Subject: Crop-spraying helicopter, 200 a year

Hello,

We make spraying equipment and sell it through farm dealers. Our customers have small, wet or terraced fields where a tractor can't go. We want to offer them an unmanned single-rotor helicopter that sprays from 1 to 3 m above the crop. We expect to sell 200 a year.

It should carry 10 kg of spray liquid and fly for 18 minutes at full load before its energy has to be renewed. There is no mains power at the field, and the crew should be able to send it up again within a few minutes. One pass should cover at least 4 m. Our dealers stock flat-fan tips in bayonet caps, used at 3 bar, and it must take those. It must stay balanced while the tank empties.

Empty, without spray or fuel, it should weigh 14 kg. With the main blades off, it has to fit a trailer bay 2.2 m long, 2.1 m wide and 750 mm high.

It will work in dust, drizzle and its own spray, at up to 40 °C, and will often hover with no wind to cool it. Pilots will land hard on rough ground, so allow for three times the full weight on landing. If the drive fails, the pilot must still be able to steer it down. If the electronic attitude sensing fails, a trained pilot must be able to land it by hand. We want two separate ways to stop the drive, one on the machine and one by radio.

Dealers do the repairs. They have hand tools and a bench, so worn parts must come out without special equipment.

Please send us a design with your reasoning, and tell us plainly where it falls short.

Regards,
Product manager, spraying equipment

## Design

**What 10 kg asks of the rotor**

I start from take-off mass. My parts add up to about 15.5 kg, fuel is 0.6 kg and spray is 10 kg, so the rotor lifts 26 kg, or 256 N. The trailer bay allows a 2 m rotor, since its blades come off. Ideal hover power is 256^1.5 / √(2 × 1.2 × 3.14) = 1.5 kW. At 60% efficiency that is 2.5 kW, and the tail takes about 0.4 kW more.

A battery is the quiet choice. But 2.9 kW for 0.3 h is 0.87 kWh, some 5.4 kg of cells at 0.16 kWh/kg, before any motor. A petrol engine with clutch, fan, exhaust and fuel comes to about 3.9 kg, and it is refilled from a can. I take a 62 cc two-stroke that gives 4.6 N m at 9,000 rpm.

The rotor turns at 1,350 rpm, a tip speed of 141 m/s. An 18-tooth pinion drives a 120-tooth gear, so the mast gets 4.6 × 6.67 × 0.96 = 29 N m. Hover needs about 20 N m with the tail, and I rate the drive for 26 N m.

**Getting power to two rotors**

The engine stands ahead of the mast with its crankshaft upright, so one pair of spur gears reaches the rotor. A horizontal crankshaft would need bevel gears. Two milled bridges each hold a mast bearing and a pinion bearing. They fix the 103.5 mm centre distance and keep the tooth force, 4.6 / 0.0135 = 341 N, out of the side frames.

The main gear is acetal, 18 mm wide, and runs without oil. At full power its teeth are loaded beyond acetal's long-life limit, and it sits in the fan's dusty intake air. That stays open. I plan it as a wearing part, changed long before failure, after hours that a dusty bench run must set; if they are too few, it needs wider teeth or a stronger plastic. With the mast drawn up, both gears slide out through a window in the frame.

A roller clutch in the main gear's hub lets the rotor run on when the engine stops. The tail gear is fixed to the mast beyond that clutch, so the tail is still driven and the pilot can steer. The mast is 15 mm steel tube. Its M4 cross bolt at the freewheel carries 29,400 / 15 = 1,960 N on each shear plane, or 156 MPa, on plain shank.

Hovering gives the engine no ram air. A 120 mm fan on the crankshaft blows through a housing, and a plate, a cowl and the frames force that air down through the fins. I estimate 0.06 m³/s. If the fins shed as much heat as the shaft gives power, 4.3 kW, the air warms by about 60 K.

Main torque over the tail arm gives the tail thrust: 26 / 1.22 = 21 N. The tail shaft stands 1,220 mm behind the mast, which leaves 80 mm between the two rotor discs. A shaft drive would need bevel gears at both ends. A toothed belt, twisted a quarter turn inside the 30 mm carbon boom, needs two 14-tooth pulleys.

**A head that steadies itself**

A plain head has fewer parts, but without attitude sensing nothing would damp it. I add a flybar with two paddles, under the blades so that the machine stays low. A mixing arm on each blade grip takes 61% of its movement from the swashplate and 39% from the flybar.

Each blade pulls 0.47 kg × 0.53 m × (141 rad/s)² = 5 kN. Its M8 bolt sees 50 MPa in double shear. The grip's fork, with 146 mm² left beside the bolt hole, sees 34 MPa. The M6 screw at the spindle's end sees about 250 MPa and is class 12.9.

At 12° of pitch each blade tries to flatten with about 0.47 × 0.02² × 141² × 0.2 = 0.75 N m. The mixing arms' balls stand 35 mm from the pitch axis, so that is some 9 N at each of three servos. They hold 1.2 N m on 20 mm horns, or 60 N.

The tail servo has less in hand. At 25° two tail blades ask for about 1 N m at its horn, and a steady side wind can keep them there. A servo with 1.5 N m at peak would hold only 0.5 N m and could burn out. As that 1 N m is an estimate, I take one that holds 1.5 N m and gives 4 N m at peak. It needs 0.1 s for 60°, so how well it holds the nose in gusts is to be tested.

**Tank, boom and legs**

Side tanks could empty unevenly. I hang one round tank between the legs, its middle 12.5 mm behind the mast. The fuelled centre of mass lies 13 mm behind it, so spraying hardly moves it. The batteries sit in the nose to reach that. Burning the fuel, which lies ahead of the mast, moves the centre back to about 23 mm.

Five nozzles spray: two on each arm and one under the middle. The outer ones are 895 mm out, inside the rotor's disc. At 3 bar, five size 01 tips pass about 2 litres a minute, and the pump gives 2.5 at 4 bar. The carbon arms should ring near 33 Hz, between the rotor's 22.5 and 45 Hz.

The legs are 11 × 1.5 mm steel tube, hardened together with their skids so that they act as springs. Standing, each bears 64 N at 161 mm from its socket, or 10 N m. It takes 110 N m without a set.

**Making 200 a year**

Most pieces are laser-cut sheet, milled blocks or turned bar, which need no moulds. Two 2 mm plates, 84 mm apart, form the chassis. The fan housing is sintered nylon. The canopy is vacuum formed in halves, and the tank is rotationally moulded. Only the tail blade gets an injection mould: it pulls about 1.2 kN, and the flow lays its glass fibres round the eye and along the span.

Engine, servos, bearings, belt, main blades, pump and nozzles are bought. The electronics box is plastic so that radio signals pass. One battery feeds controls and ignition, one the pump, one the starter. Leads run along the frames, and hoses bend at 30 mm or more.

The mast, gears and engine are built as one unit and bolted to the left frame, then the right frame closes the chassis. Swashplate and head follow, then boom and belt; pulling the boom back tensions the belt. Then come legs, tank, spray boom, electronics, blades and canopy.

**Check against the email**

- 10 kg of spray: missed by volume. Cradles and rotor are sized for 10 kg, but the tank holds 8.9 litres, or 8.9 kg of water. The tank must grow by over 1.1 litres. The cross tubes and frames shut it in at the ends and on top, so it has to grow downward, and the longer legs and new cradles for that have to be worked out.
- 18 minutes: to be tested. 0.63 kg of petrol at 3.7 kW and 0.55 kg/kWh lasts 18.6 minutes; hover should give more.
- Quick turnaround without mains: to be timed. Fuel and spray are poured in through their caps. The batteries are charged beforehand, and how many flights each lasts has to be worked out; to change one, the crew must undo six screws and take off the canopy.
- 4 m pass: to be tested. The 110° fans reach 4.6 m across at 1 m below the tips.
- Dealers' tips at 3 bar: met for size 01. The bayonet caps take the tips. At 4 bar these take 2 × √(4/3) = 2.3 litres a minute, so a pump left to itself would overshoot. Its bypass is therefore adjustable and set to 3 bar, where it returns at least 2.5 - 2 = 0.5 litres a minute. On a low battery the pump still gives about 2.5 × 10.5 / 12 = 2.2. Five size 015 tips would take about 3, and so need a larger pump: which sizes do your dealers stock? To set it, the crew puts clean water in the tank and, with engine and pump off, pushes a gauge, which isn't in the parts list yet, into an outer nozzle's port, in place of the plug. Only then do they run the pump, with the engine still off.
- Balance as the tank empties: met in level hover, where the spray shifts it by 10 × (13 - 12.5) / 26 = 0.2 mm. But fuel burn shifts it by 10 mm, and the trim for that has to be worked out. The tank has no baffles, so sloshing in forward flight is to be tested.
- 14 kg empty: missed, at about 15.5 kg. Can you accept that, and slightly more with a larger tank, thicker legs and a rod for the stop switch?
- Trailer bay: met, at 1,925 × 1,840 × 640 mm with the flybar level and lengthwise, and about 670 mm high with it tipped. Under the bay's 750 mm, the longer legs may add about 80 mm at most.
- Dust, drizzle, spray and hovering at 40 °C: to be tested.
- Landing at three times the weight: missed on one leg, otherwise to be tested. The legs see about 31 N m of their 110 if all four share it, and 62 if one skid takes it. One leg alone would see 3 × 256 × 0.161 = 124 N m, so the legs need a thicker wall.
- Steering down without drive, and landing by hand without attitude sensing: to be tested.
- Two ways to stop: missed on the machine. There is a remote ignition cut-out and a switch on the right frame. The switch lies under the rotor's disc, so while the blades turn only the radio is safe to use. The switch must move onto a nose rod that ends well outside the disc. The disc reaches 1,000 - 565 = 435 mm ahead of the nose and the trailer bay has only 275 mm to spare, so the rod must fold. Its length, its hinge and how it rings beside the rotor's 22.5 Hz have to be worked out.
- Repair with hand tools: met, by dearer spares. Most worn parts unscrew, but most bearings are pressed or bonded in and the clutch liner is glued, so alone they would need heat. Dealers get these ready fitted in their housings, and the swashplate, tail slider and tail hub with grips whole. All of them unscrew. A new main gear means undoing the head's links and drawing the mast.

One more weak spot is the flybar's tilt. With a stop at 15.5° its paddles would pass the canopy by only about 4 mm at full pitch. The hub's window stops it at 12.6°, which lifts the paddles by 265 × (0.267 - 0.218) = 13 mm, and the bar itself clears the canopy by about 11 mm. Whether that tilt is enough for control is to be tested at full speed.

The larger tank, the thicker legs and the stop switch's rod aren't in the model below yet. These three, your answers on the mass and the tip sizes, the gear hours and the tests of tail servo and flybar stop hold up its release, as do the test landings without drive and without attitude sensing.

design.py (build123d, millimetres) builds the pieces and their assembly, and ends with product, the parts list, where each made piece names the folder of its shop programs. Its other words: bodies: what moves as one, the first standing still; joins: how the copies of a body hold; joints: a tree, each at 0 in the pose drawn; loops: pins that close a linkage; couples: gears, screws, belts and cables; cables: drawn only; order: each copy with the way it comes from, and how far; show: about six seconds of the product at work; yearly: how many are made in a year; spec: the ratings, loads, sizes and flows of such a product; drives: what moves each axis; tools: tool points with their payload; balances: it walks, flies, swims or balances. Part 1 of 5:

FILE: design.py
"""Single-rotor crop-spraying helicopter. The mast is the z axis, the nose points to +y, the spray boom lies along x."""

import functools
import math
from collections import defaultdict

from build123d import *


# ---------------------------------------------------------------- sizes
# Chassis
FRAME_X, FRAME_T = 42, 2  # half the gap between the side frames, and their thickness
FRAME_OUT = FRAME_X + FRAME_T
FRAME_BOTTOM, DECK_Z = 254, 430
SPRAY_WALL_Y = -242  # rear edge of the lower frame
FUEL_TRAY = (136, 316, 374)  # rear end, front end, top
BATTERY_TRAY = (355, 485, 318)
TRAY_T, TRAY_FLANGE, TRAY_SCREW_IN, TRAY_SCREW_DOWN = 1.5, 19, 20, 12
STRAP_W, STRAP_T, STRAP_IN, STRAP_X = 20, 1.2, 44, 32
SPACERS = [(-120, 264), (10, 264), (300, 304)]  # (y, z) of the pillars between the frames
CROSS_BAR_Z, CROSS_BAR, CROSS_BAR_SCREW_X = (263, 292), 10, 22
SWITCHES, SWITCH_BUSH, SWITCH_TAB = [(-105, 292), (-70, 292)], 12, 9  # control supply and ignition cut-out
CLIP_Y, CLIP_Z, CLIP_REACH = (85, -25, -215), 419, 11  # cable clips along the frames
CLEAR = {2: 2.4, 3: 3.4, 4: 4.5, 5: 5.5, 6: 6.6}  # clearance holes
PRESS = 0.01  # seats of bearings that a shoulder and their mate locate both ways
BOND = 0.03  # play for retaining compound, where a single bearing is pushed and pulled

# Main drive: module 1.5, 18 to 120 to the mast and 120 to 20 to the tail
MODULE, BACKLASH = 1.5, 0.2  # off each gear: the acetal gear grows 0.3 mm in radius when it is 40 K warmer
MAIN_TEETH, DRIVE_TEETH, TAIL_TEETH = 120, 18, 20
ENGINE_Y = MODULE * (MAIN_TEETH + DRIVE_TEETH) / 2
TAKEOFF_Y = -MODULE * (MAIN_TEETH + TAIL_TEETH) / 2
GEAR_Z, GEAR_W, GEAR_RING_T = 372, 18, 2
GEAR_HUB_D, GEAR_PCD, GEAR_FLANGE_D = 54, 66, 76  # the roller clutch's cup is 0.6 of the hub, as it must be in light metal
TAIL_GEAR_Z, TAIL_GEAR_W, TAIL_GEAR_DISH, TAIL_GEAR_BORE, TAIL_GEAR_PCD = 392, 7, 2, 24, 35
PINION_Z, PINION_W, TAIL_PINION_Z, TAIL_PINION_W = 370, 20.5, 391, 8
MAST_D, MAST_PLAY, MAST_Z = 15, 0.03, (310, 565)
MAST_BLOCK_Z, MAST_BLOCK_T, MAST_BLOCK_SCREWS = 326, 12, (-13, 1)
BRIDGE_Z, BRIDGE_T, BRIDGE_WAIST = (400.5, 448), 11, 17  # outer faces of the two bridges that join mast and drive pinion
SHAFT_BLOCK_Z, SHAFT_BLOCK_T, SHAFT_BLOCK_SCREWS = (364, 428), 8, (-7, 4)  # inner faces of the blocks under and over the tail pinion
SHAFT_D, SHOULDER_D, JOURNAL_D, DRIVE_SHOULDER_D = 9.98, 12.8, 9.99, 15
THRUST_BOLT_Z, FREEWHEEL_BOLT_Z, FREEWHEEL_Z, RACE_D = 317, 351, 358, 24.994  # the race is 25 h6
BELL_PCD, CLUTCH_PCD, CLUTCH_D, CLUTCH_GAP, CLUTCH_NECK = 16, 28, 54, 0.2, 2
CLUTCH_Z, CLUTCH_SPIGOT, PILOT_Z = 350, 21, 355

# Cooling: 57 m/s at the fan's rim blows 0.06 m3/s through the fins, at 30 m/s
FAN_Z, FAN_D, FAN_BLADES, FAN_BLADE_L, FAN_BLADE_H, FAN_EYE = 327, 120, 14, 23, 20, 92
TAPER_D, TAPER_L, TAPER, KEYWAY_R = 14, 13, 1 / 5, 8.4  # the crankshaft's nose
FAN_PLATE_Z, FAN_PLATE_T, FAN_PLATE_PCD = 323, 1.5, 60
VOLUTE = [(154, 67), (180, 70), (225, 74), (270, 79), (315, 86), (360, 94), (394, 100)]  # angle about the crankshaft, inner radius
TONGUE_R, THROAT_R, MOUTH_X, MOUTH_Y = 64, 106, 39, 104
SHROUD_H, SHROUD_WALL, SHROUD_EAR_T = 28, 2, 3
SHROUD_EARS = [(154, 74), (235, 82), (315, 93), (380, 104.5)]  # angle, radius
COWL_Y, COWL_BOTTOM, COWL_T, COWL_SCREWS = (208, 245), 259, 1, [(230, 275), (230, 335)]
COWL_TOP = FAN_PLATE_Z + FAN_PLATE_T + SHROUD_H

# Engine, 62 cc, cylinder forward
CYLINDER_Z, PORT_Y, ENGINE_PAD_X, PORT_X, FIRST_FIN = 290, 185, 34, 40, 48
ENGINE_SCREWS = [(dy, dz) for dy in (-16, 16) for dz in (-16, 12)]
THROTTLE_X, THROTTLE_ARM, THROTTLE_TOP, CARB_SCREW, HEADER_SCREW = 56, 18, 20.5, 12.5, 16
SILENCER_Z, SILENCER_Y, SILENCER_D, INLET_Y, SILENCER_POST_Y = 354, (-308, -140), 54, -165, -262

# Servos: standard 40 x 20 case, holes 48 x 10
SERVO_HOLES = [(x, y) for x in (-14, 34) for y in (-5, 5)]
SERVO_Z, SIDE_SERVO_Y, REAR_SERVO_Y, SERVO_POST = 422, 38, -56, 28
THROTTLE_SERVO = (290, 330)
HORN, TAIL_HORN, HORN_TOP, TAB = 20, 15, 13, 2.5

# Ball links (M3, ball 8) and lever pivots
BALL_D, BALL_STAND, BALL_TOP, END_LENGTH, END_THREAD = 8, 5, 3.4, 16, 10
LEVER_T, SLEEVE_D, SLEEVE_L = 6.2, 5, 7

# Rotor head
ROTOR_ANGLE, PITCH = 20, 5
SPINDLE_Z, FLYBAR_Z, WASHOUT_Z, SWASH_Z = 618, 578, 522, 488
HUB_BOTTOM, HUB_BOLT_Z, HUB_X, HUB_Y, HUB_BARREL = 541, 553, 12, 15, 24
GUIDE_PIN_Y = 11.2
UPPER_LUG, LOWER_LUG, LOWER_DROP, SWASH_ANGLES = 23, 31, 12, (30, 150, 270)
GUIDE_Y, GUIDE_SCREW_X, GUIDE_FOOT = 52, 13, 4
SWASH_BEARING_Z, RETAINER_T, RETAINER_PCD, RING_GROOVE = -15, 1.5, 48.4, (28.6, 1.3)
WASHOUT_X, WASHOUT_PIVOT, WASHOUT_TIP = 11.5, 10, 27
GRIP_Y, GRIP_BOLT, GRIP_END, GRIP_FLAT, GRIP_SCREWS = 27, 68, 80, 14, (9.5, 16.5)  # along the grip from its inner end
GRIP_BEARING, FORK_D, FORK_GAP, FORK_H, PIVOT_D = 20, 38, 25, 35, 8
SEESAW_WINDOW, BUTTON_SCREW_Y = 10.35, 7  # the window's half height stops the seesaw at 12.6 degrees, so that flybar and paddles clear the canopy
PITCH_ARM_X, MIXER_PIVOT, MIXER_END = 23.5, -4, 19
SEESAW_L, SEESAW_BALL, FLYBAR_ARM = 80, 30, 27
FLYBAR_D, FLYBAR_SPAN, PADDLE_L, PADDLE_CHORD, PADDLE_DEPTH = 5, 730, 100, 56, 25
FLYBAR_THREAD, FLYBAR_FLAT, PADDLE_NUT, THIN_NUT = 32, 2.1, 20, (8, 2.5)
ROTOR_R, CHORD, BLADE_T = 1000, 70, 9
ROOT_HEEL, ROOT_T, BLADE_START = 12, 18, 90  # the full chord starts so far from the pivot

# Tail: HTD 5M belt, 2300 long and 9 wide, on two 14-tooth pulleys
BOOM_Z, BOOM_D, BOOM_FRONT = 410, 30, -136
PULLEY_TEETH, BELT_PITCH, BELT_LENGTH, BELT_W, PULLEY_D = 14, 5, 2300, 9, 21.1
TAIL_Y = TAKEOFF_Y - (BELT_LENGTH - PULLEY_TEETH * BELT_PITCH) / 2
SADDLE_Y, SADDLE_T, SADDLE_EAR, SADDLE_SIDE_Z, BOX_SCREW_X = (-190, -285), 14, 8, 421, 12
CASE_X, CASE_Y, CASE_SCREWS, PLATE_T = 18, (36, 70), [(y, z) for y in (42, 64) for z in (-14, 14)], 6
COLLAR_X, COLLAR_T, COLLAR_SCREW, PINCH_Z = 19, 9, -14, 23
SERVO_COLLARS, STRUT_COLLAR, FIN_COLLARS, ROD_GUIDES = (-345, -395), -1015, (-1062, -1098), (-570, -740, -910)
STRUT_ROOT, STRUT_D, STRUT_EYE, STRUT_TAB = (-294, 321), 8, 16, 4
TAIL_ANGLE, TAIL_PITCH, TAIL_HUB_X, TAIL_R, TAIL_CHORD = -30, 5, -70, 140, 42
TAIL_GRIP_Z, TAIL_GRIP_BOLT, TAIL_ARM, TAIL_LINK = 10.2, 28, 17, 22
CRANK_Y, CRANK_POST, CRANK_W, RING_OFFSET, PUSHROD_X = 32, 18, 8, 12, -3
CRANK_IN = CRANK_POST + 0.6  # the inner faces of the fork, over and under the tail shaft
CRANK_OUT = CRANK_IN + LEVER_T
PUSHROD_Z = -CRANK_OUT - BALL_STAND
TAIL_SERVO_Y = -360
LAMP_X, LAMP_Y, LAMP_Z, LAMP_D, LAMP_H = -8, -14, -30, 42, 24  # the status lamp's top, from the tail shaft; housing and lens are equally high
LAMP_SCREW, LAMP_SHELF, LAMP_GLAND, LAMP_LEAD = 11, 18, (24, -12), (5, -21.5)  # the gland's y and z on the lamp, the lead's x and z under the boom

# Landing gear
LEG_Y, CROSS_Z, CROSS_HALF, TUBE_D = (-180, 155), 238, 120, 25
LEG_D, LEG_WALL, LEG_BEND_R, LEG_ANGLE, FOOT_ANGLE = 11, 1.5, 40, 59, 70
LEG_START, LEG_BOLT_X, HIP_X, ANKLE_Z = 85, 103, 157, 52
SKID_D, SKID_WALL, SKID_Y, SKID_NOSE, SKID_ANGLE, SKID_BEND_R = 14, 1, (-215, 230), 60, 35, 60
SKID_Z = SKID_D / 2
ANKLE_X = HIP_X + (CROSS_Z - ANKLE_Z) / math.tan(math.radians(LEG_ANGLE))
SKID_X = ANKLE_X + (ANKLE_Z - SKID_Z) / math.tan(math.radians(FOOT_ANGLE))
LUG_T, LUG_SCREWS, LUG_UP = 12, (-9, 9), 23
CRADLE_T, CRADLE_OUT, CRADLE_EAR_W, LEDGE_HALF = 1.5, 8, 15, 115  # its outer face lies so far outside the legs' axes
CRADLE_TOP, CRADLE_EAR, CRADLE_SCREWS = 30, (-77, -27), (-69, -35)  # up the legs' slope, from the hip

# Spray system
TANK_Y, TANK_WALL, TANK_FLANK, TANK_END = sum(LEG_Y) / 2, 3, 60, 93  # half the length of the straight flanks, and the depth of each domed end
TANK_SECTION = [(0, 39, 115), (222, 246, 42), (0, 252, 900)]  # corners of its right half: x, z, radius
SUMP_Z, SUMP_D, NECK_X, NECK_D, NECK_TOP, CAP_D, CAP_H = 78, 48, 98, 50, 294, 62, 24
NECK_PAD_D, NECK_PAD_Z, NECK_BORE, OUTLET_D, OUTLET_STEM = 66, 258, 40, 20, 16
SEAT_X, SEAT_Z, SEAT_R = 135, 186, 6  # a step in each flank lies on a cradle's ledge
TANK_STRAPS, STRAP_SLOT, STRAP_BAR = (-48, 48), 3, 6
SPRAY_Y, SPRAY_Z, SPRAY_ROOT, SPRAY_HALF, SPRAY_WALL = -262, 240, 97, 912, 1.5
NOZZLE_X, CLAMP_X, CLAMP_BOLT, CLAMP_W, CLAMP_CAP_H = (445, 895), (105, 152), 17, 12, 16
NOZZLE_NECK, DRIP_DROP, NOZZLE_DROP, DRIP_SWIVEL = 30, 46, 64, 20  # under the tube; the anti-drip caps face inboard, and so many degrees aft
SPRAY_PLATE_T, BRACE_T, TRUSS_TOP, TRUSS_SHOULDER, TRUSS_TIP = 3, 2, 300, 104, 160
TRUSS_START, TRUSS_BAY, TRUSS_BAR, TRUSS_R, TRUSS_KNEE = 25, 40, 5, 2.5, (121, 285)
BLOCK_Z, BLOCK_HALF, BLOCK_T, BLOCK_SCREW = 245, 27, 10, 20
HOSE_D, HOSE_BORE, HOSE_BEND_R, HOSE_OFFSET, PORT_L, PORT_DEPTH = 8, 6, 30, 27, 22, 11
PUMP_Y, PUMP_Z, PUMP_SCREWS = -270, 211, [(x, z) for x in (-29, 29) for z in (-12, 12)]
VALVE_X, VALVE_SCREWS = 128, [(-10.5, -15), (10.5, -15)]

# Electronics box
BOX_Y, BOX_W, BOX_L, BOX_H, BOX_WALL = -251, 86, 148, 39, 2
LID_SCREWS = [(x * (BOX_W / 2 - 5), y * (BOX_L / 2 - 5)) for x in (-1, 1) for y in (-1, 0, 1)]
GASKET_T, GASKET_FITTED, SEAL_T = 1.5, 1, 0.5
BOARD_Y, BOARD_W, BOARD_L, BOARD_UP = -27, 74, 42, 10
BOARD_SCREWS = [(x * (BOARD_W / 2 - 4), y * (BOARD_L / 2 - 4)) for x in (-1, 1) for y in (-1, 1)]
GROMMET_Z, GROMMET_D = 16, 20
# Where each lead passes its grommet: x, height over the middle, diameter
FRONT_LEADS = {"supply": (4.5, -2, 3), "return": (-4, -4, 3), "right servo": (3, 4.5, 2), "left servo": (-3, 4.5, 2), "rear servo": (-4.5, 0.5, 2), "throttle": (0.5, 1, 2), "ignition": (0.5, -4.5, 2)}
REAR_LEADS = {"tail servo": (0, 5.5, 2), "lamp": (4, 5, 2), "supply": (0, 0, 3), "pump": (4.5, 0, 3), "valve": (-4.5, 0, 2)}
PLUGS, PLUG_EDGE, COMMAND_Y = {"valve": -11, "supply": 0, "pump": 11, "command": 14}, -20.5, 15  # on the board: each plug's x, the y of the rear mouths, that of the upright plug
CONTROLLER, RECEIVER, CONTROLLER_Y, RECEIVER_X, PAD_T = (42, 56, 16), (13, 44, 24), 26, 29.5, 4
FUEL_TANK, FUEL_NIPPLE = (2 * STRAP_X, 176, 85), (10, 16)  # 0.85 litre
BATTERY_L, BATTERY_H, BATTERY_W, BATTERY_PAD = 138, 46, (25, 37), 2
BATTERY_TIER = BATTERY_PAD + BATTERY_H
LOWER_PACKS_Y, TOP_PACK_Y, BATTERY_PAD_Y = 440, 405, (373, 483)  # where the packs balance the helicopter

# Canopy: y, keel, crown, half width, height of the widest line. The crown stays under the flybar at full teeter
CANOPY_ROWS = [(-195, 330, 498, 56, 422), (-90, 300, 521, 86, 405), (20, 275, 539, 101, 392), (130, 262, 534, 107, 385), (250, 258, 486, 105, 370),
               (350, 260, 458, 94, 355), (450, 272, 425, 72, 343), (520, 292, 385, 46, 336), (552, 311, 358, 24, 334), (565, 326, 341, 7, 333)]
CANOPY_WALL, CANOPY_DRAFT, CANOPY_SEAM = 1.5, 3, 0.16
# Its trimmed edge, from the mast opening round the tail to the chin: y, z, radius
CANOPY_EDGE = [(104, 560, 0), (84, 512, 60), (-20, 468, 200), (-176, 455, 14), (-172, 396, 24), (-20, 378, 300), (130, 338, 200), (232, 326, 24), (262, 240, 0)]
CANOPY_POSTS = {"Rear": (-138, 419), "Middle": (116, 419), "Front": (318, 345)}

X, Y, Z = Vector(1, 0, 0), Vector(0, 1, 0), Vector(0, 0, 1)
UP = (Align.CENTER, Align.CENTER, Align.MIN)
CUT = Mode.SUBTRACT
SIDES = (1, -1)


# ---------------------------------------------------------------- features and sketches
def polar(radius, angle, z=0):
    return Vector(radius * math.cos(math.radians(angle)), radius * math.sin(math.radians(angle)), z)


def boss(at, along, d, length, mode=Mode.ADD):
    with Locations(Plane(at, z_dir=along)):
        Cylinder(d / 2, length, align=UP, mode=mode)


def hole(at, along, d, depth):
    boss(at, along, d, depth, CUT)


def through(at, along, d, length):
    """A hole that reaches half its length to each side of a point."""
    hole(Vector(at) - Vector(along) * length / 2, along, d, length)


def seat(at, along, d, depth, lead=0.4):
    """A bore with a lead-in chamfer."""
    hole(at, along, d, depth)
    with Locations(Plane(at, z_dir=along)):
        Cone(d / 2 + lead, d / 2, lead, align=UP, mode=CUT)


def slab(x, y, z, mode=Mode.ADD):
    """A block between two values of each coordinate; one number stands for minus to plus."""
    spans = [sorted(s) if isinstance(s, (tuple, list)) else (-s, s) for s in (x, y, z)]
    with Locations([tuple(sum(s) / 2 for s in spans)]):
        Box(*(s[1] - s[0] for s in spans), mode=mode)


def pad(sketch, start, end, plane=Plane.XY, mode=Mode.ADD):
    """Extrudes a sketch between two heights over a plane."""
    extrude(plane.offset(start) * sketch, end - start, dir=plane.z_dir, mode=mode)


def outline(corners, radius=0):
    """A polygon with rounded corners: (x, y), or (x, y, its own radius)."""
    with BuildSketch() as sketch:
        with BuildLine():
            Polyline(*[c[:2] for c in corners], close=True)
        make_face()
        for x, y, *own in corners:
            if r := own[0] if own else radius:
                fillet(sketch.vertices().sort_by_distance((x, y, 0))[0], r)
    return sketch.sketch


def mirrored(corners):
    """The corners of an outline's right half, and those of its left."""
    return [*corners, *[(-c[0], *c[1:]) for c in reversed(corners)]]


def rounded(x, y, radius):
    (x0, x1), (y0, y1) = [s if isinstance(s, (tuple, list)) else (-s, s) for s in (x, y)]
    return outline([(x0, y0), (x1, y0), (x1, y1), (x0, y1)], radius)


def hull(circles):
    """The taut outline round circles (x, y, radius) that follow each other anticlockwise."""
    runs = []
    for a, b in zip(circles, circles[1:] + circles[:1]):
        runs.append(math.degrees(math.atan2(b[1] - a[1], b[0] - a[0]) - math.acos((a[2] - b[2]) / math.dist(a[:2], b[:2]))))
    on = lambda c, angle: Vector(c[0], c[1]) + polar(c[2], angle)
    with BuildSketch() as sketch:
        with BuildLine():
            for k, c in enumerate(circles):
                ThreePointArc(on(c, runs[k - 1]), on(c, runs[k - 1] + (runs[k] - runs[k - 1]) % 360 / 2), on(c, runs[k]))
                Line(on(c, runs[k]), on(circles[(k + 1) % len(circles)], runs[k]))
        make_face()
    return sketch.sketch


def turned(start, outside, inside=None, edge=0.3):
    """Revolves a stepped section about z. Each step is (diameter, the z at which it ends); outer corners are chamfered."""
    def steps(rows):
        heights = [start, *(z for _, z in rows)]
        return [Vector(d / 2, z) for (d, _), low, high in zip(rows, heights, heights[1:]) for z in (low, high)]
    ring, corners = steps(outside) + steps(inside or [(0, outside[-1][1])])[::-1], []
    for before, p, after in zip(ring[-1:] + ring, ring, ring[1:] + ring[:1]):
        a, b = before - p, after - p
        broken = edge and p.X > 0 and b.cross(a).Z > 0 and min(a.length, b.length) > 2.9 * edge
        corners += [p + a.normalized() * edge, p + b.normalized() * edge] if broken else [p]
    revolve(Plane.XZ * outline([(p.X, p.Y) for p in corners]), Axis.Z)


def gear_outline(teeth):
    """Involute teeth of 20 degrees, the first on the x axis."""
    pitch = MODULE * teeth / 2
    base, root, tip = pitch * math.cos(math.radians(20)), pitch - 1.25 * MODULE, pitch + MODULE
    involute = lambda r: math.tan(math.acos(base / r)) - math.acos(base / r)
    half = lambda r: math.degrees((math.pi * MODULE / 2 - BACKLASH) / (2 * pitch) + involute(pitch) - involute(max(r, base)))
    radii = [max(root, base) + (tip - max(root, base)) * k / 4 for k in range(5)]
    edges = []
    for k in range(teeth):
        a, b = 360 * k / teeth, 360 * (k + 1) / teeth
        for side in SIDES:
            edges.append(Edge.make_spline([polar(r, a + side * half(r)) for r in radii]))
            if base > root:
                edges.append(Edge.make_line(polar(root, a + side * half(root)), polar(base, a + side * half(root))))
        edges.append(Edge.make_three_point_arc(polar(tip, a - half(tip)), polar(tip, a), polar(tip, a + half(tip))))
        edges.append(Edge.make_three_point_arc(polar(root, a + half(root)), polar(root, (a + b) / 2), polar(root, b - half(root))))
    return Face(Wire.combine(edges)[0])


def foil_height(x, chord, thickness):
    """Half the thickness of a symmetric NACA section, x behind its nose; the trailing edge is left blunt."""
    t = x / chord
    return 5 * thickness * (0.2969 * math.sqrt(t) - 0.126 * t - 0.3516 * t**2 + 0.2843 * t**3 - 0.1015 * t**4) + 0.35 * t


def foil(chord, thickness, pivot=0.27):
    """An aerofoil with its nose toward +x and its pitch axis at the origin."""
    spots = [chord * (k / 10) ** 2 for k in range(11)]
    upper = [(pivot * chord - x, foil_height(x, chord, thickness)) for x in spots]
    with BuildSketch() as sketch:
        with BuildLine():
            for side in SIDES:
                add(Edge.make_spline([Vector(x, side * y) for x, y in upper], parameters=[math.sqrt(x) for x in spots]))
            Line((upper[-1][0], -upper[-1][1]), upper[-1])
        make_face()
    return sketch.sketch


def bent_path(corners, radius):
    with BuildLine() as path:
        FilletPolyline(*corners, radius=radius)
    return path.wire()


def pipe(path, d, bore):
    """Sweeps a tube along a path."""
    with BuildSketch() as section:
        Circle(d / 2)
        Circle(bore / 2, mode=CUT)
    sweep(Plane(path @ 0, z_dir=path % 0) * section.sketch, path)


def fold(at, along, out, angle, length, t):
    """The bend of a sheet round a line, at an inner radius of one thickness. It starts on the side `out` of that line."""
    revolve(Plane(at, x_dir=out, z_dir=out.cross(along)) * rounded((t, 2 * t), length / 2, 0), Axis(at, along), angle)


ACROSS = Plane((0, 0, 0), x_dir=X, z_dir=-Y)  # sketch in x and z, extruded toward -y
ALONG = Plane((0, 0, 0), x_dir=Y, z_dir=X)  # sketch in y and z, extruded toward +x


# ---------------------------------------------------------------- chassis
def tray_screws(tray):
    return [(tray[0] + TRAY_SCREW_IN, tray[2] - TRAY_SCREW_DOWN), (tray[1] - TRAY_SCREW_IN, tray[2] - TRAY_SCREW_DOWN)]


MAST_BLOCK_HOLES = [(y, MAST_BLOCK_Z + MAST_BLOCK_T / 2) for y in MAST_BLOCK_SCREWS]
BRIDGE_HOLES = [(y, z + side * BRIDGE_T / 2) for y in (0, ENGINE_Y) for z, side in zip(BRIDGE_Z, SIDES)]
LOWER_BLOCK_HOLES, UPPER_BLOCK_HOLES = ([(TAKEOFF_Y + dy, z - side * SHAFT_BLOCK_T / 2) for dy in SHAFT_BLOCK_SCREWS] for z, side in zip(SHAFT_BLOCK_Z, SIDES))
CROSS_BAR_HOLES = [(SPRAY_WALL_Y + CROSS_BAR / 2, z) for z in CROSS_BAR_Z]
SADDLE_HOLES = [(y, SADDLE_SIDE_Z) for y in SADDLE_Y]
ENGINE_HOLES = [(ENGINE_Y + dy, CYLINDER_Z + dz) for dy, dz in ENGINE_SCREWS]
LUG_HOLES = [(y + dy, CROSS_Z + LUG_UP) for y in LEG_Y for dy in LUG_SCREWS]
TRAY_HOLES = tray_screws(FUEL_TRAY) + tray_screws(BATTERY_TRAY)


def servo_cutout(y, z, way, window=True):
    """The four holes of a servo whose case lies toward `way` of its output, and the window for the case."""
    for dx, dy in SERVO_HOLES:
        through((y + way * dx, z + dy, 0), Z, CLEAR[3], 10)
    if window:
        pad(rounded(sorted((y - way * 10.5, y + way * 30.5)), (z - 10.5, z + 10.5), 1), -5, 5, mode=CUT)


def make_side_frame():
    """One plate serves both sides."""
    with BuildPart() as part:
        pad(outline([(SPRAY_WALL_Y, FRAME_BOTTOM, 2), (228, FRAME_BOTTOM, 20), (300, 292, 30), (BATTERY_TRAY[1] + 3, 298), (BATTERY_TRAY[1] + 3, BATTERY_TRAY[2]), (340, BATTERY_TRAY[2], 8),
                     (FUEL_TRAY[1] + 8, FUEL_TRAY[2]), (176, FUEL_TRAY[2], 20), (112, 451), (-26, 451), (-42, 439), (-124, 439), (-140, DECK_Z), (-300, DECK_Z),
                     (-300, 312, 8), (SPRAY_WALL_Y, 302, 2)], 4), 0, FRAME_T)
        windows = [outline([(-94, 400, 2), (-94, 367), (-34, 367), (-28, 342), (20, 342), (24, 319), (148, 319), (156, 322.4), (209, 322.4), (209, 354), (94, 354), (94, 400, 2)], 4),  # shroud; both gears slide out here
                   rounded((PORT_Y - 21, PORT_Y + 21), (CYLINDER_Z - 22, CYLINDER_Z + 22), 8),  # carburettor, exhaust header
                   rounded((-135, -50), (318, 346), 8), rounded((-42, 40), (276, 300), 10), rounded((-245, -202), (330, 400), 10), rounded((-222, -168), (272, 296), 8)]
        for window in windows:
            pad(window, 0, FRAME_T, mode=CUT)
        servo_cutout(SIDE_SERVO_Y, SERVO_Z, 1)
        servo_cutout(REAR_SERVO_Y, SERVO_Z, -1, window=False)
        servo_cutout(*THROTTLE_SERVO, -1)
        for d, spots in ((CLEAR[4], MAST_BLOCK_HOLES + BRIDGE_HOLES + LOWER_BLOCK_HOLES + UPPER_BLOCK_HOLES + CROSS_BAR_HOLES + SADDLE_HOLES + ENGINE_HOLES + LUG_HOLES + SPACERS + list(CANOPY_POSTS.values())
                          + [STRUT_ROOT, (SILENCER_POST_Y, SILENCER_Z)]), (CLEAR[3], TRAY_HOLES + COWL_SCREWS + [(y, CLIP_Z) for y in CLIP_Y]),
                         (SWITCH_BUSH + 0.4, SWITCHES), (34, [(INLET_Y, SILENCER_Z)]), (9, [(y, BOOM_Z - PINCH_Z) for y in SADDLE_Y])):  # the last let a driver at the boom's pinch screws
            with Locations(*spots):
                Hole(d / 2, 2 * FRAME_T)
    return part.part


def make_bearing_block(outside, width, thickness, screws):
    """Spans the frames. The bearing goes in from z = 0 against a shoulder"""
    with BuildPart() as part:
        low, high = screws[0] - 5, screws[1] + 5
        with BuildSketch() as plan:
            add(rounded(FRAME_X, (low, high), 1))
            Circle(outside / 2 + 4)
            fillet([v for v in plan.vertices() if abs(math.hypot(v.X, v.Y) - outside / 2 - 4) < 0.01 and min(abs(v.Y - low), abs(v.Y - high)) < 0.01], 4)
        extrude(amount=thickness)
        seat((0, 0, 0), Z, outside - PRESS, width)
        hole((0, 0, 0), Z, outside - 3, thickness)
        for side in SIDES:
            for y in screws:
                hole((side * FRAME_X, y, thickness / 2), X * -side, 4, 11)
    return part.part


def make_mast_block():
    return make_bearing_block(32, 9, MAST_BLOCK_T, MAST_BLOCK_SCREWS)  # for a 6002 bearing


def make_shaft_block():
    return make_bearing_block(19, 5, SHAFT_BLOCK_T, SHAFT_BLOCK_SCREWS)  # for a 6800 bearing


def make_bearing_bridge():
    """Holds a 6002 for the mast and a 6200 for the drive pinion. Two of them fix the centre distance and keep the tooth force out of the frames"""
    with BuildPart() as part:
        with BuildSketch() as plan:
            add(rounded(BRIDGE_WAIST, (0, ENGINE_Y), 0))
            for y, outside in ((0, 32), (ENGINE_Y, 30)):
                add(rounded(FRAME_X, (y - BRIDGE_T / 2, y + BRIDGE_T / 2), 1))
                with Locations((0, y)):
                    Circle(outside / 2 + 4.5)
            fillet([v for v in plan.vertices() if BRIDGE_WAIST - 1 < abs(v.X) < FRAME_X / 2], 4.2)
        extrude(amount=BRIDGE_T)
        for y, outside in ((0, 32), (ENGINE_Y, 30)):
            seat((0, y, 0), Z, outside - PRESS, 9)
            hole((0, y, 0), Z, outside - 3, BRIDGE_T)
            for side in SIDES:
                hole((side * FRAME_X, y, BRIDGE_T / 2), X * -side, 4, 11)
        for side in SIDES:
            hole((0, GUIDE_Y + side * 17, 0), Z, 24, BRIDGE_T)
            hole((side * GUIDE_SCREW_X, GUIDE_Y, 0), Z, 3, BRIDGE_T)
    return part.part


def make_pillar(length):
    with BuildPart() as part:
        turned(0, [(8, length)])
        hole((0, 0, 0), Z, 4, min(12, length / 2 - 2))
        hole((0, 0, length), -Z, 4, min(12, length / 2 - 2))
    return part.part


def make_frame_spacer():
    return make_pillar(2 * FRAME_X)


def make_cross_bar():
    with BuildPart() as part:
        slab(FRAME_X, CROSS_BAR / 2, CROSS_BAR / 2)
        for side in SIDES:
            hole((side * FRAME_X, 0, 0), X * -side, 4, 11)
            through((side * CROSS_BAR_SCREW_X, 0, 0), Z, 4, CROSS_BAR)
    return part.part


def make_engine_mount():
    """Packs the crankcase's pad out to the frame"""
    with BuildPart() as part:
        pad(rounded(22, (-22, 18), 6), 0, FRAME_X - ENGINE_PAD_X)
        with Locations((0, -2)):
            Hole(12)
        with Locations(*ENGINE_SCREWS):
            Hole(CLEAR[4] / 2)
    return part.part


def make_tray(tray):
    """A channel between the frames, its top at z = 0, slotted for two straps"""
    half = (tray[1] - tray[0]) / 2
    with BuildPart() as part:
        section = [(FRAME_X, 0, 2 * TRAY_T), (FRAME_X, -TRAY_FLANGE), (FRAME_X - TRAY_T, -TRAY_FLANGE), (FRAME_X - TRAY_T, -TRAY_T, TRAY_T)]
        pad(outline(mirrored(section)), -half, half, ACROSS)
        for end in SIDES:
            through((0, end * (half - TRAY_SCREW_IN), -TRAY_SCREW_DOWN), X, 4.2, 2 * FRAME_X)  # for M3 clinch nuts
        with BuildSketch():
            with GridLocations(2 * STRAP_X + 1, 2 * (half - STRAP_IN), 2, 2):
                SlotOverall(STRAP_W + 4, 3, rotation=90)
            SlotOverall(2 * half - 40, 30, rotation=90)
        extrude(amount=-TRAY_T, mode=CUT)
    return part.part


def make_fuel_tray():
    return make_tray(FUEL_TRAY)


def make_battery_tray():
    return make_tray(BATTERY_TRAY)


def make_servo_post(length=SERVO_POST):
    """Takes one tab of a servo"""
    with BuildPart() as part:
        pad(rounded(3.5, 9, 2), 0, length)
        for y in (-5, 5):
            hole((0, y, 0), Z, 3, min(length, 11))
            hole((0, y, length), -Z, 3, min(length, 11))
    return part.part


def make_servo_nut():
    return make_servo_post(4)


def make_swash_guide():
    """Stands on the upper bridge. A ball on the swashplate's pin runs up and down its slotted bore"""
    low, half = BRIDGE_Z[1] - SWASH_Z, 6
    with BuildPart() as part:
        pad(outline(mirrored([(BRIDGE_WAIST, low), (BRIDGE_WAIST, low + GUIDE_FOOT), (7, low + GUIDE_FOOT, 2.6), (7, 16, 1.5)])), -half, half)
        hole((0, 16, 0), -Y, BALL_D + 0.1, 52)
        with BuildSketch(Plane.XY.offset(-half)):
            SlotOverall(68, 5.6, rotation=90)
        extrude(amount=2 * half, mode=CUT)
        for side in SIDES:
            hole((side * GUIDE_SCREW_X, low, 0), Y, CLEAR[3], GUIDE_FOOT)
    return part.part


# ---------------------------------------------------------------- canopy
def canopy_rows(count=26):
    """The canopy's rows at steps that shorten toward the nose, on curves that pass through the given ones and never overshoot them."""
    rows = CANOPY_ROWS
    steps = [math.hypot(b[0] - a[0], max(abs(v - u) for u, v in zip(a[1:4], b[1:4]))) for a, b in zip(rows, rows[1:])]
    rates = [[(v - u) / h for u, v in zip(a, b)] for a, b, h in zip(rows, rows[1:], steps)]
    slopes = [rates[0], *([2 * p * q / (p + q) if p * q > 0 else 0 for p, q in zip(a, b)] for a, b in zip(rates, rates[1:])), rates[-1]]
    out = []
    for i in range(count):
        s, k = math.sin(i / (count - 1) * 1.2) / math.sin(1.2) * sum(steps), 0
        while k < len(steps) - 1 and s > steps[k]:
            s, k = s - steps[k], k + 1
        t, h = s / steps[k], steps[k]
        out.append([(1 + 2 * t) * (1 - t) ** 2 * a + t * (1 - t) ** 2 * h * p + t * t * (3 - 2 * t) * b + t * t * (t - 1) * h * q for a, b, p, q in zip(rows[k], rows[k + 1], slopes[k], slopes[k + 1])])
    return out


@functools.cache
def canopy_body(wall, skirt):
    """The right half of the canopy as a solid, `wall` inside its skin, with a drafted skirt that reaches past the seam."""
    rows, wires, lean = canopy_rows(), [], math.tan(math.radians(CANOPY_DRAFT))
    for k, (y, keel, crown, half, widest) in enumerate(rows):
        a, b = rows[max(k - 1, 0)], rows[min(k + 1, len(rows) - 1)]
        slope = lambda i: abs(b[i] - a[i]) / (b[0] - a[0])
        inset = lambda i: wall * (math.hypot(1, slope(i)) - (slope(i) if k == len(rows) - 1 else 0))
        keel, crown, half = keel + inset(1), crown - inset(2), half - inset(3)
        y += -wall if k in (0, len(rows) - 1) else 0
        points = [(-skirt, keel - lean * skirt)]
        for angle in range(-90, 91, 15):
            power, reach = (2.5, keel - widest) if angle < 0 else (2, crown - widest)
            across = abs(math.cos(math.radians(angle))) ** (2 / power) if abs(angle) < 90 else 0
            points.append((half * across, widest + (reach - math.copysign(lean * half * across, reach)) * abs(math.sin(math.radians(angle))) ** (2 / power)))
        points.append((-skirt, crown + lean * skirt))
        spots = [Vector(x, y, z) for x, z in points]
        ways = [Vector(1, 0, lean), Vector(-1, 0, lean)]
        wires.append(Wire([Edge.make_line(spots[0], spots[1]), Edge.make_spline(spots[1:-1], ways), Edge.make_line(spots[-2], spots[-1]), Edge.make_line(spots[-1], spots[0])]))
    return Solid.make_loft(wires)


def canopy_plan():
    """What is kept of the formed half, seen from the side."""
    return outline([*CANOPY_EDGE, (600, CANOPY_EDGE[-1][1]), (600, CANOPY_EDGE[0][1])])


@functools.cache
def canopy_seat(name):
    """The x of the middle of the canopy's wall at one of its posts."""
    y, z = CANOPY_POSTS[name]
    hits = canopy_body(CANOPY_WALL, 12).faces().filter_by(lambda f: f.geom_type != GeomType.PLANE).sort_by(SortBy.AREA)[-1].find_intersection_points(Axis((0, y, z), X))
    return round(2 * hits[0][0].X + CANOPY_WALL) / 2


@functools.cache
def make_right_canopy():
    with BuildPart() as part:
        add(canopy_body(0, 6))
        add(canopy_body(CANOPY_WALL, 12), mode=CUT)
        pad(canopy_plan(), CANOPY_SEAM / 2, 130, ALONG, Mode.INTERSECT)
        for y, z in CANOPY_POSTS.values():
            hole((0, y, z), X, 8, 130)
    return part.part


def make_left_canopy():
    with BuildPart() as part:
        add(make_right_canopy())
        mirror(about=Plane.YZ, mode=Mode.REPLACE)
    return part.part


GROMMET_L = 7


def post_length(name):
    return canopy_seat(name) - GROMMET_L / 2 - FRAME_OUT


def make_rear_post():
    return make_pillar(post_length("Rear"))


def make_middle_post():
    return make_pillar(post_length("Middle"))


def make_front_post():
    return make_pillar(post_length("Front"))


# ---------------------------------------------------------------- electronics box
def make_box():
    with BuildPart() as part:
        pad(rounded(BOX_W / 2, BOX_L / 2, 5), 0, BOX_H)
        pad(rounded(BOX_W / 2 - BOX_WALL, BOX_L / 2 - BOX_WALL, 3), BOX_WALL, BOX_H, mode=CUT)
        for x, y in LID_SCREWS:
            boss((x, y, BOX_WALL), Z, 8, BOX_H - BOX_WALL)
            hole((x, y, BOX_H), -Z, 2.3, 10)
        for x, y in BOARD_SCREWS:
            boss((x, y + BOARD_Y, BOX_WALL), Z, 6.5, BOARD_UP - BOX_WALL)
            hole((x, y + BOARD_Y, BOARD_UP), -Z, 2.3, 8.6)
        for y in SADDLE_Y:
            for side in SIDES:
                hole((side * BOX_SCREW_X, y - BOX_Y, 0), Z, CLEAR[3], BOX_WALL)
        through((0, 0, GROMMET_Z), Y, GROMMET_D, BOX_L)
    return part.part


def make_box_lid():
    with BuildPart() as part:
        pad(rounded(BOX_W / 2, BOX_L / 2, 5), 0, BOX_WALL)
        chamfer(part.edges().group_by(Axis.Z)[-1], 0.8)
        for side in SIDES:  # lips that locate and stiffen it
            for end in SIDES:
                slab((side * (BOX_W / 2 - BOX_WALL - 0.3), side * (BOX_W / 2 - BOX_WALL - 1.9)), (end * 6, end * (BOX_L / 2 - 11)), (-7, 0))
            slab(BOX_W / 2 - 11, (side * (BOX_L / 2 - BOX_WALL - 0.3), side * (BOX_L / 2 - BOX_WALL - 1.9)), (-7, 0))
        for x, y in LID_SCREWS:
            boss((x, y, 0), -Z, 5.6, GASKET_FITTED)  # sets the gasket's squeeze
            through((x, y, 0), Z, CLEAR[3], 2 * BOX_WALL)
    return part.part


def make_lid_gasket():
    """Closed-cell foam, drawn free; the lid squeezes it by a third"""
    with BuildPart() as part:
        pad(rounded(BOX_W / 2, BOX_L / 2, 5), 0, GASKET_T)
        pad(rounded(BOX_W / 2 - BOX_WALL, BOX_L / 2 - BOX_WALL, 3), 0, GASKET_T, mode=CUT)
        for x, y in LID_SCREWS:
            boss((x, y, 0), Z, 9.6, GASKET_T)
            hole((x, y, 0), Z, 5.8, GASKET_T)
    return part.part


def make_spray_board():
    """Fuse, controller and two low-side switches for pump and valve"""
    with BuildPart() as part:
        slab(BOARD_W / 2, BOARD_L / 2, (0, 1.6))
        with Locations(*BOARD_SCREWS):
            Hole(1.6)
    return part.part


# ---------------------------------------------------------------- main drive
def make_fan():
    """Drawn onto the crankshaft's taper and keyed; its hub carries the clutch."""
    top = CLUTCH_Z - FAN_Z
    with BuildPart() as part:
        turned(0, [(FAN_D, 2), (36, top), (CLUTCH_SPIGOT - 0.02, top + 2)], [(TAPER_D - TAPER * TAPER_L, TAPER_L), (18, top + 2)])
        Cone(TAPER_D / 2, (TAPER_D - TAPER * TAPER_L) / 2, TAPER_L, align=UP, mode=CUT)
        with BuildSketch(Plane.XY.offset(2)):
            with PolarLocations((FAN_D - FAN_BLADE_L - 1) / 2, FAN_BLADES):
                SlotOverall(FAN_BLADE_L, 2)
        extrude(amount=FAN_BLADE_H)
        slab((0, KEYWAY_R), 2, (0, TAPER_L), CUT)
        for side in SIDES:
            hole((0, side * CLUTCH_PCD / 2, top), -Z, 4, 11)
    return part.part


def make_clutch():
    """Two leading shoes that flex out from one steel disc: free at idle, they meet the liner at 3,500 rpm and carry 7 N m at 9,000.
    Only its lower face fits the fan's spigot; the upper one seats the 688 pilot bearing that centres the bell."""
    with BuildPart() as part:
        turned(0, [(CLUTCH_D - 2 * CLUTCH_GAP, 10)], [(CLUTCH_SPIGOT, 2.2), (14, PILOT_Z - CLUTCH_Z), (16 - PRESS, 10)])
        with BuildSketch():
            for root in (15, 195):
                SlotArc(Edge.make_three_point_arc(polar(19.6, root), polar(19.6, root + 75), polar(19.6, root + 150)), 3.2)
                with PolarLocations(24.6, 1, root + 150):
                    SlotCenterToCenter(10, 3.2)
                with PolarLocations(21, 1, root + 3):
                    Circle(CLUTCH_D / 2 - CLUTCH_GAP - CLUTCH_NECK - 21)  # leaves the shoe's flexing neck
        extrude(amount=10, mode=CUT)
        with PolarLocations(CLUTCH_PCD / 2, 2, 90):
            Hole(CLEAR[4] / 2)
    return part.part


def make_clutch_bell():
    with BuildPart() as part:
        turned(-21, [(60, 0)], [(CLUTCH_D + 2.04, -9), (CLUTCH_D + 1, -3), (8, 0)])
        with PolarLocations(BELL_PCD / 2, 3):
            Hole(CLEAR[3] / 2)
        with PolarLocations(19.5, 6, 30):
            Hole(5)
    return part.part


def make_clutch_liner():
    with BuildPart() as part:
        turned(0, [(CLUTCH_D + 2, 12)], [(CLUTCH_D, 12)], edge=0)
    return part.part


def make_drive_pinion():
    """Cut on its shaft. The nose centres the bell and runs on into the clutch's pilot bearing."""
    top = BRIDGE_Z[1] - PINION_Z - 0.3
    with BuildPart() as part:
        turned(PILOT_Z - PINION_Z, [(7.98, 1), (DRIVE_SHOULDER_D, BRIDGE_Z[0] - PINION_Z), (JOURNAL_D, top)])
        pad(gear_outline(DRIVE_TEETH), 0, PINION_W)
        hole((0, 0, top), -Z, 6, 15)
        for k in range(3):
            hole(polar(BELL_PCD / 2, 120 * k), Z, 3, 8)
    return part.part


SET_SCREW_Z, FLAT_R = 10.5, 4.4  # on a pulley, from the middle of the belt


def make_tail_pinion():
    """Runs between a bearing under the main gear and one over the pulley."""
    low, high = (z - TAIL_PINION_Z for z in SHAFT_BLOCK_Z)
    with BuildPart() as part:
        turned(low - 5, [(SHAFT_D, low), (SHOULDER_D, 1), (SHAFT_D, high + 5)])
        pad(gear_outline(TAIL_TEETH), 0, TAIL_PINION_W)
        slab((FLAT_R, 6), 6, [BOOM_Z - TAIL_PINION_Z + SET_SCREW_Z + s * 3.5 for s in SIDES], CUT)
    return part.part


def make_pinion_spacer():
    length = BRIDGE_Z[1] - BRIDGE_Z[0] - 18
    with BuildPart() as part:
        turned(0, [(DRIVE_SHOULDER_D, length)], [(10.2, length)])
    return part.part


def make_pulley():
    with BuildPart() as part:
        turned(-5.5, [(PULLEY_D, 5.5), (26, 7), (18, 14), (SHOULDER_D, 18)], [(10, 18)])
        with BuildSketch(Plane.XY.offset(-5.5)):
            with PolarLocations(PULLEY_D / 2 + 0.5, PULLEY_TEETH):
                SlotOverall(5.2, 3.2)  # HTD 5M grooves
        extrude(amount=11, mode=CUT)
        hole((0, 0, SET_SCREW_Z), X, 4, 10)
    return part.part


def make_pulley_flange():
    with BuildPart() as part:
        turned(-11, [(SHOULDER_D, -7), (26, -5.5)], [(10, -5.5)], edge=0)
    return part.part


def make_main_gear():
    with BuildPart() as part:
        pad(gear_outline(MAIN_TEETH), 0, GEAR_W)
        hole((0, 0, 0), Z, 162, GEAR_W / 3)
        hole((0, 0, GEAR_W), -Z, 162, GEAR_W / 3)
        hole((0, 0, 0), Z, GEAR_HUB_D, GEAR_W)
        with PolarLocations(59, 6, 30):
            Hole(18)
        with PolarLocations(GEAR_PCD / 2, 6):
            Hole(CLEAR[4] / 2)
    return part.part


def make_tail_gear():
    """Fixed to the mast, past the freewheel, so that the tail rotor is still driven in autorotation."""
    with BuildPart() as part:
        pad(gear_outline(MAIN_TEETH), 0, TAIL_GEAR_W)
        hole((0, 0, 0), Z, 166, TAIL_GEAR_DISH)
        hole((0, 0, TAIL_GEAR_W), -Z, 166, TAIL_GEAR_DISH)
        hole((0, 0, 0), Z, TAIL_GEAR_BORE, TAIL_GEAR_W)
        with PolarLocations(56, 6, 30):
            Hole(22)
        with PolarLocations(TAIL_GEAR_PCD / 2, 4, 45):
            Hole(CLEAR[3] / 2)
    return part.part


def make_gear_hub():
    start = FREEWHEEL_Z - GEAR_Z
    with BuildPart() as part:
        turned(start, [(GEAR_HUB_D - 0.05, 1), (GEAR_FLANGE_D, GEAR_W / 3), (GEAR_HUB_D - 0.05, start + 31)], [(31.96, start + 30), (25.6, start + 31)])  # 32 R6, the light-metal seat of an HFL2530 roller clutch
        with PolarLocations(GEAR_PCD / 2, 6):
            Hole(2)
    return part.part


def make_gear_ring():
    """Spreads the six screws' force over the acetal web."""
    with BuildPart() as part:
        boss((0, 0, 0), Z, GEAR_FLANGE_D, GEAR_RING_T)
        Hole(GEAR_HUB_D / 2 + 0.3)
        with PolarLocations(GEAR_PCD / 2, 6):
            Hole(CLEAR[4] / 2)
    return part.part


RACE_END, TAIL_WEB = FREEWHEEL_Z + 31.2 - FREEWHEEL_BOLT_Z, TAIL_GEAR_Z + TAIL_GEAR_DISH - FREEWHEEL_BOLT_Z  # on the freewheel's sleeve, from its cross bolt
SLEEVE_HEAD = [(30, TAIL_WEB - 3.5), (44, TAIL_WEB), (TAIL_GEAR_BORE - 0.05, TAIL_WEB + 3)]  # thrust face, flange and spigot


def make_freewheel_sleeve():
    """The hardened race of the roller clutch, with a flange for the tail gear. Its origin is on its cross bolt."""
    with BuildPart() as part:
        turned(-6, [(RACE_D, RACE_END), *SLEEVE_HEAD], [(MAST_D, SLEEVE_HEAD[-1][1])])
        through((0, 0, 0), X, 4.1, 32)
        for k in range(4):
            hole(polar(TAIL_GEAR_PCD / 2, 45 + 90 * k, TAIL_WEB), -Z, 3, 4)
    return part.part


def make_gear_collar():
    """Holds the main gear's hub up on the sleeve."""
    top = FREEWHEEL_Z - FREEWHEEL_BOLT_Z - 0.1
    with BuildPart() as part:
        turned(-6, [(30, top)], [(25.05, top)])
        through((0, 0, 0), X, 4.1, 32)
    return part.part


def make_mast():
    length = MAST_Z[1] - MAST_Z[0]
    with BuildPart() as part:
        turned(0, [(MAST_D - MAST_PLAY, length)], [(9, length)], edge=0.5)
        for z in (THRUST_BOLT_Z, FREEWHEEL_BOLT_Z, HUB_BOLT_Z):
            through((0, 0, z - MAST_Z[0]), X, 4.1, 20)
    return part.part


def make_thrust_collar():
    """Takes the rotor's lift to the lower bearing."""
    top = MAST_BLOCK_Z - THRUST_BOLT_Z
    with BuildPart() as part:
        turned(-6, [(24, top - 1.5), (20, top)], [(MAST_D, top)])
        through((0, 0, 0), X, 4.1, 26)
    return part.part


MAST_PINCH = (14.5, 5, 4.8)  # the pinch screw's x, the ears' half width, its z


def make_mast_collar():
    x, half, z = MAST_PINCH
    with BuildPart() as part:
        with BuildSketch(Plane.XY.offset(1)) as plan:
            Circle(14)
            add(rounded((0, x + 4), half, 1.5))
            fillet([v for v in plan.vertices() if abs(abs(v.Y) - half) < 0.01 and abs(v.X - 13) < 1], 2)
        extrude(amount=7.5)
        boss((0, 0, 0), Z, 20, 1)
        seat((0, 0, 0), Z, MAST_D, 8.5)
        slab((0, 20), 1, (0, 9), CUT)
        slab((x - 3, x + 4), (half, 9), (0, 9), CUT)  # seat for the screw's head
        hole((x, 0, z), Y, CLEAR[3], 9)
        hole((x, 0, z), -Y, 3, 9)
    return part.part


def volute(grow):
    """The plan of the fan's housing, `grow` outside its inner wall: it widens from the tongue round to the mouth over the cylinder."""
    x, mouth = MOUTH_X + grow, MOUTH_Y + grow - SHROUD_WALL
    ends = [Vector(side * x, math.sqrt((radius + grow) ** 2 - x**2)) for side, radius in ((-1, TONGUE_R), (1, THROAT_R))]
    spots = [ends[0], *(polar(radius + grow, angle) for angle, radius in VOLUTE), ends[1]]
    with BuildSketch() as sketch:
        with BuildLine():
            for k in range(0, len(spots) - 1, 2):
                ThreePointArc(*spots[k:k + 3])
            Polyline(ends[1], *[(side * x, mouth if grow >= SHROUD_WALL else MOUTH_Y + 2) for side in SIDES], ends[0])
        make_face()
    return sketch.sketch

def shroud_body(wall):
    """The housing as a solid: with its wall and ears, or the room inside."""
    with BuildPart() as part:
        pad(volute(wall), 0, SHROUD_H - SHROUD_WALL + wall)
        fillet(part.edges().group_by(Axis.Z)[-1].sort_by(Axis.Y)[:-1], 1 + wall)
        for angle, radius in SHROUD_EARS if wall else []:
            pad(Rot(0, 0, angle) * hull([(radius - 8, 0, 7), (radius, 0, 4)]), 0, SHROUD_EAR_T)
            hole(polar(radius, angle), Z, CLEAR[3], SHROUD_EAR_T)
    return part.part


def make_shroud():
    """Gathers the fan's air and leads it forward over the cylinder. The fan plate lets it down to the fins."""
    with BuildPart() as part:
        add(shroud_body(SHROUD_WALL))
        add(shroud_body(0), mode=CUT)
        hole((0, 0, SHROUD_H), -Z, FAN_EYE, SHROUD_WALL)
    return part.part


def make_fan_plate():
    """The housing's floor, on the crankcase. It is open over the fins only."""
    with BuildPart() as part:
        pad(volute(SHROUD_WALL), 0, FAN_PLATE_T)
        pad(rounded((-FRAME_OUT, 0), (0, MOUTH_Y - 3), 2), 0, FAN_PLATE_T)
        pad(rounded(MOUTH_X - 3, (FIRST_FIN + 1, MOUTH_Y + 10), 4), 0, FAN_PLATE_T, mode=CUT)
        for angle, radius in SHROUD_EARS:
            pad(Rot(0, 0, angle) * hull([(radius - 10, 0, 9), (radius, 0, 5.5)]), 0, FAN_PLATE_T)
            hole(polar(radius, angle), Z, 4.2, FAN_PLATE_T)  # for an M3 clinch nut
        hole((0, 0, 0), Z, 40, FAN_PLATE_T)
        with PolarLocations(FAN_PLATE_PCD / 2, 4, 45):
            Hole(CLEAR[3] / 2)
    return part.part


COWL_SIDE_TOP, COWL_NECK, COWL_LID, COWL_PLUG_D = COWL_TOP - 3 * COWL_T, FRAME_X - 2.5 * COWL_T, FRAME_X - 0.2, 21


def make_cowl():
    """Closes the duct round the cylinder head. With the side frames it leaves the air no way out but down through the fins."""
    rear, front = COWL_Y
    with BuildPart() as part:
        pad(outline(mirrored([(FRAME_X, front, 2 * COWL_T), (FRAME_X, rear), (FRAME_X - COWL_T, rear), (FRAME_X - COWL_T, front - COWL_T, COWL_T)])), COWL_BOTTOM, COWL_SIDE_TOP)
        pad(outline([(front, COWL_SIDE_TOP), (front, COWL_TOP, 2 * COWL_T), (rear, COWL_TOP), (rear, COWL_TOP - COWL_T), (front - COWL_T, COWL_TOP - COWL_T, COWL_T), (front - COWL_T, COWL_SIDE_TOP)]), -COWL_NECK, COWL_NECK, ALONG)
        slab(COWL_LID, (rear, front - 3 * COWL_T), (COWL_TOP - COWL_T, COWL_TOP))
        hole((0, front, CYLINDER_Z), -Y, COWL_PLUG_D, COWL_T)
        for y, z in COWL_SCREWS:
            through((0, y, z), X, 4.2, 2 * FRAME_X)  # for M3 clinch nuts
    return part.part


# ---------------------------------------------------------------- rotor head
UPPER_BALL = UPPER_LUG + BALL_STAND


def lugged(d, reach, angles, start, end):
    """A disc with radial lugs, each with a flat end for a ball."""
    with BuildSketch() as plan:
        Circle(d / 2)
        for angle in angles:
            add(Rot(0, 0, angle) * rounded((0, reach), 4.5, 1.2))
        fillet([v for v in plan.vertices() if abs(math.hypot(v.X, v.Y) - d / 2) < 0.01], 3.2)
    pad(plan.sketch, start, end)


def make_upper_ring():
    """The turning ring of the swashplate, its origin at the centre of the ball"""
    with BuildPart() as part:
        turned(SWASH_BEARING_Z - 2 * RING_GROOVE[1], [(30 - BOND, SWASH_BEARING_Z - RING_GROOVE[1]), (RING_GROOVE[0], SWASH_BEARING_Z), (30 - BOND, -8), (33, -3)])  # grooved for a retaining ring
        lugged(35, UPPER_LUG, range(0, 360, 90), -4.5, 4.5)
        seat((0, 0, 4.5), -Z, 25.96, 9)
        hole((0, 0, 0), -Z, 24.4, 20)
        for angle in range(0, 360, 90):
            hole(polar(UPPER_LUG, angle), polar(-1, angle), 3, 8)
    return part.part


def make_lower_ring():
    """The still ring, with three lugs for the servos and one for the guide pin"""
    with BuildPart() as part:
        lugged(54, LOWER_LUG, (*SWASH_ANGLES, 90), SWASH_BEARING_Z, SWASH_BEARING_Z + 8)
        seat((0, 0, SWASH_BEARING_Z), Z, 42 + BOND, 7)  # for a 6806 bearing
        hole((0, 0, SWASH_BEARING_Z), Z, 39, 8)
        with PolarLocations(RETAINER_PCD / 2, 3):
            Hole(1.5)
        for angle in SWASH_ANGLES:
            hole(polar(LOWER_LUG, angle, -LOWER_DROP), polar(-1, angle), 3, 8)
        hole((0, LOWER_LUG, -LOWER_DROP), -Y, 3, 8)  # reamed for the pin
    return part.part


def make_swash_retainer():
    """Shuts the bearing in against the lower ring's lip"""
    with BuildPart() as part:
        boss((0, 0, 0), Z, 56, RETAINER_T)
        Hole(39 / 2)
        with PolarLocations(RETAINER_PCD / 2, 3):
            Hole(CLEAR[3] / 2)
    return part.part


def make_washout_base():
    with BuildPart() as part:
        pad(outline([(WASHOUT_X, -4), (WASHOUT_X, 15), (-4, 15), (-WASHOUT_X, 4), (-WASHOUT_X, -15), (4, -15)], 2), -8, 8)
        hole((0, 0, -8), Z, MAST_D, 16)
        for side in SIDES:
            through((0, side * GUIDE_PIN_Y, 0), Z, 3.1, 16)
            hole((side * WASHOUT_X, side * WASHOUT_PIVOT, 0), X * -side, 3, 7)
    return part.part


WASHOUT_BOSS = WASHOUT_X + 0.5 - (LEVER_T / 2 + 0.5)  # brings the link into the plane of the mast
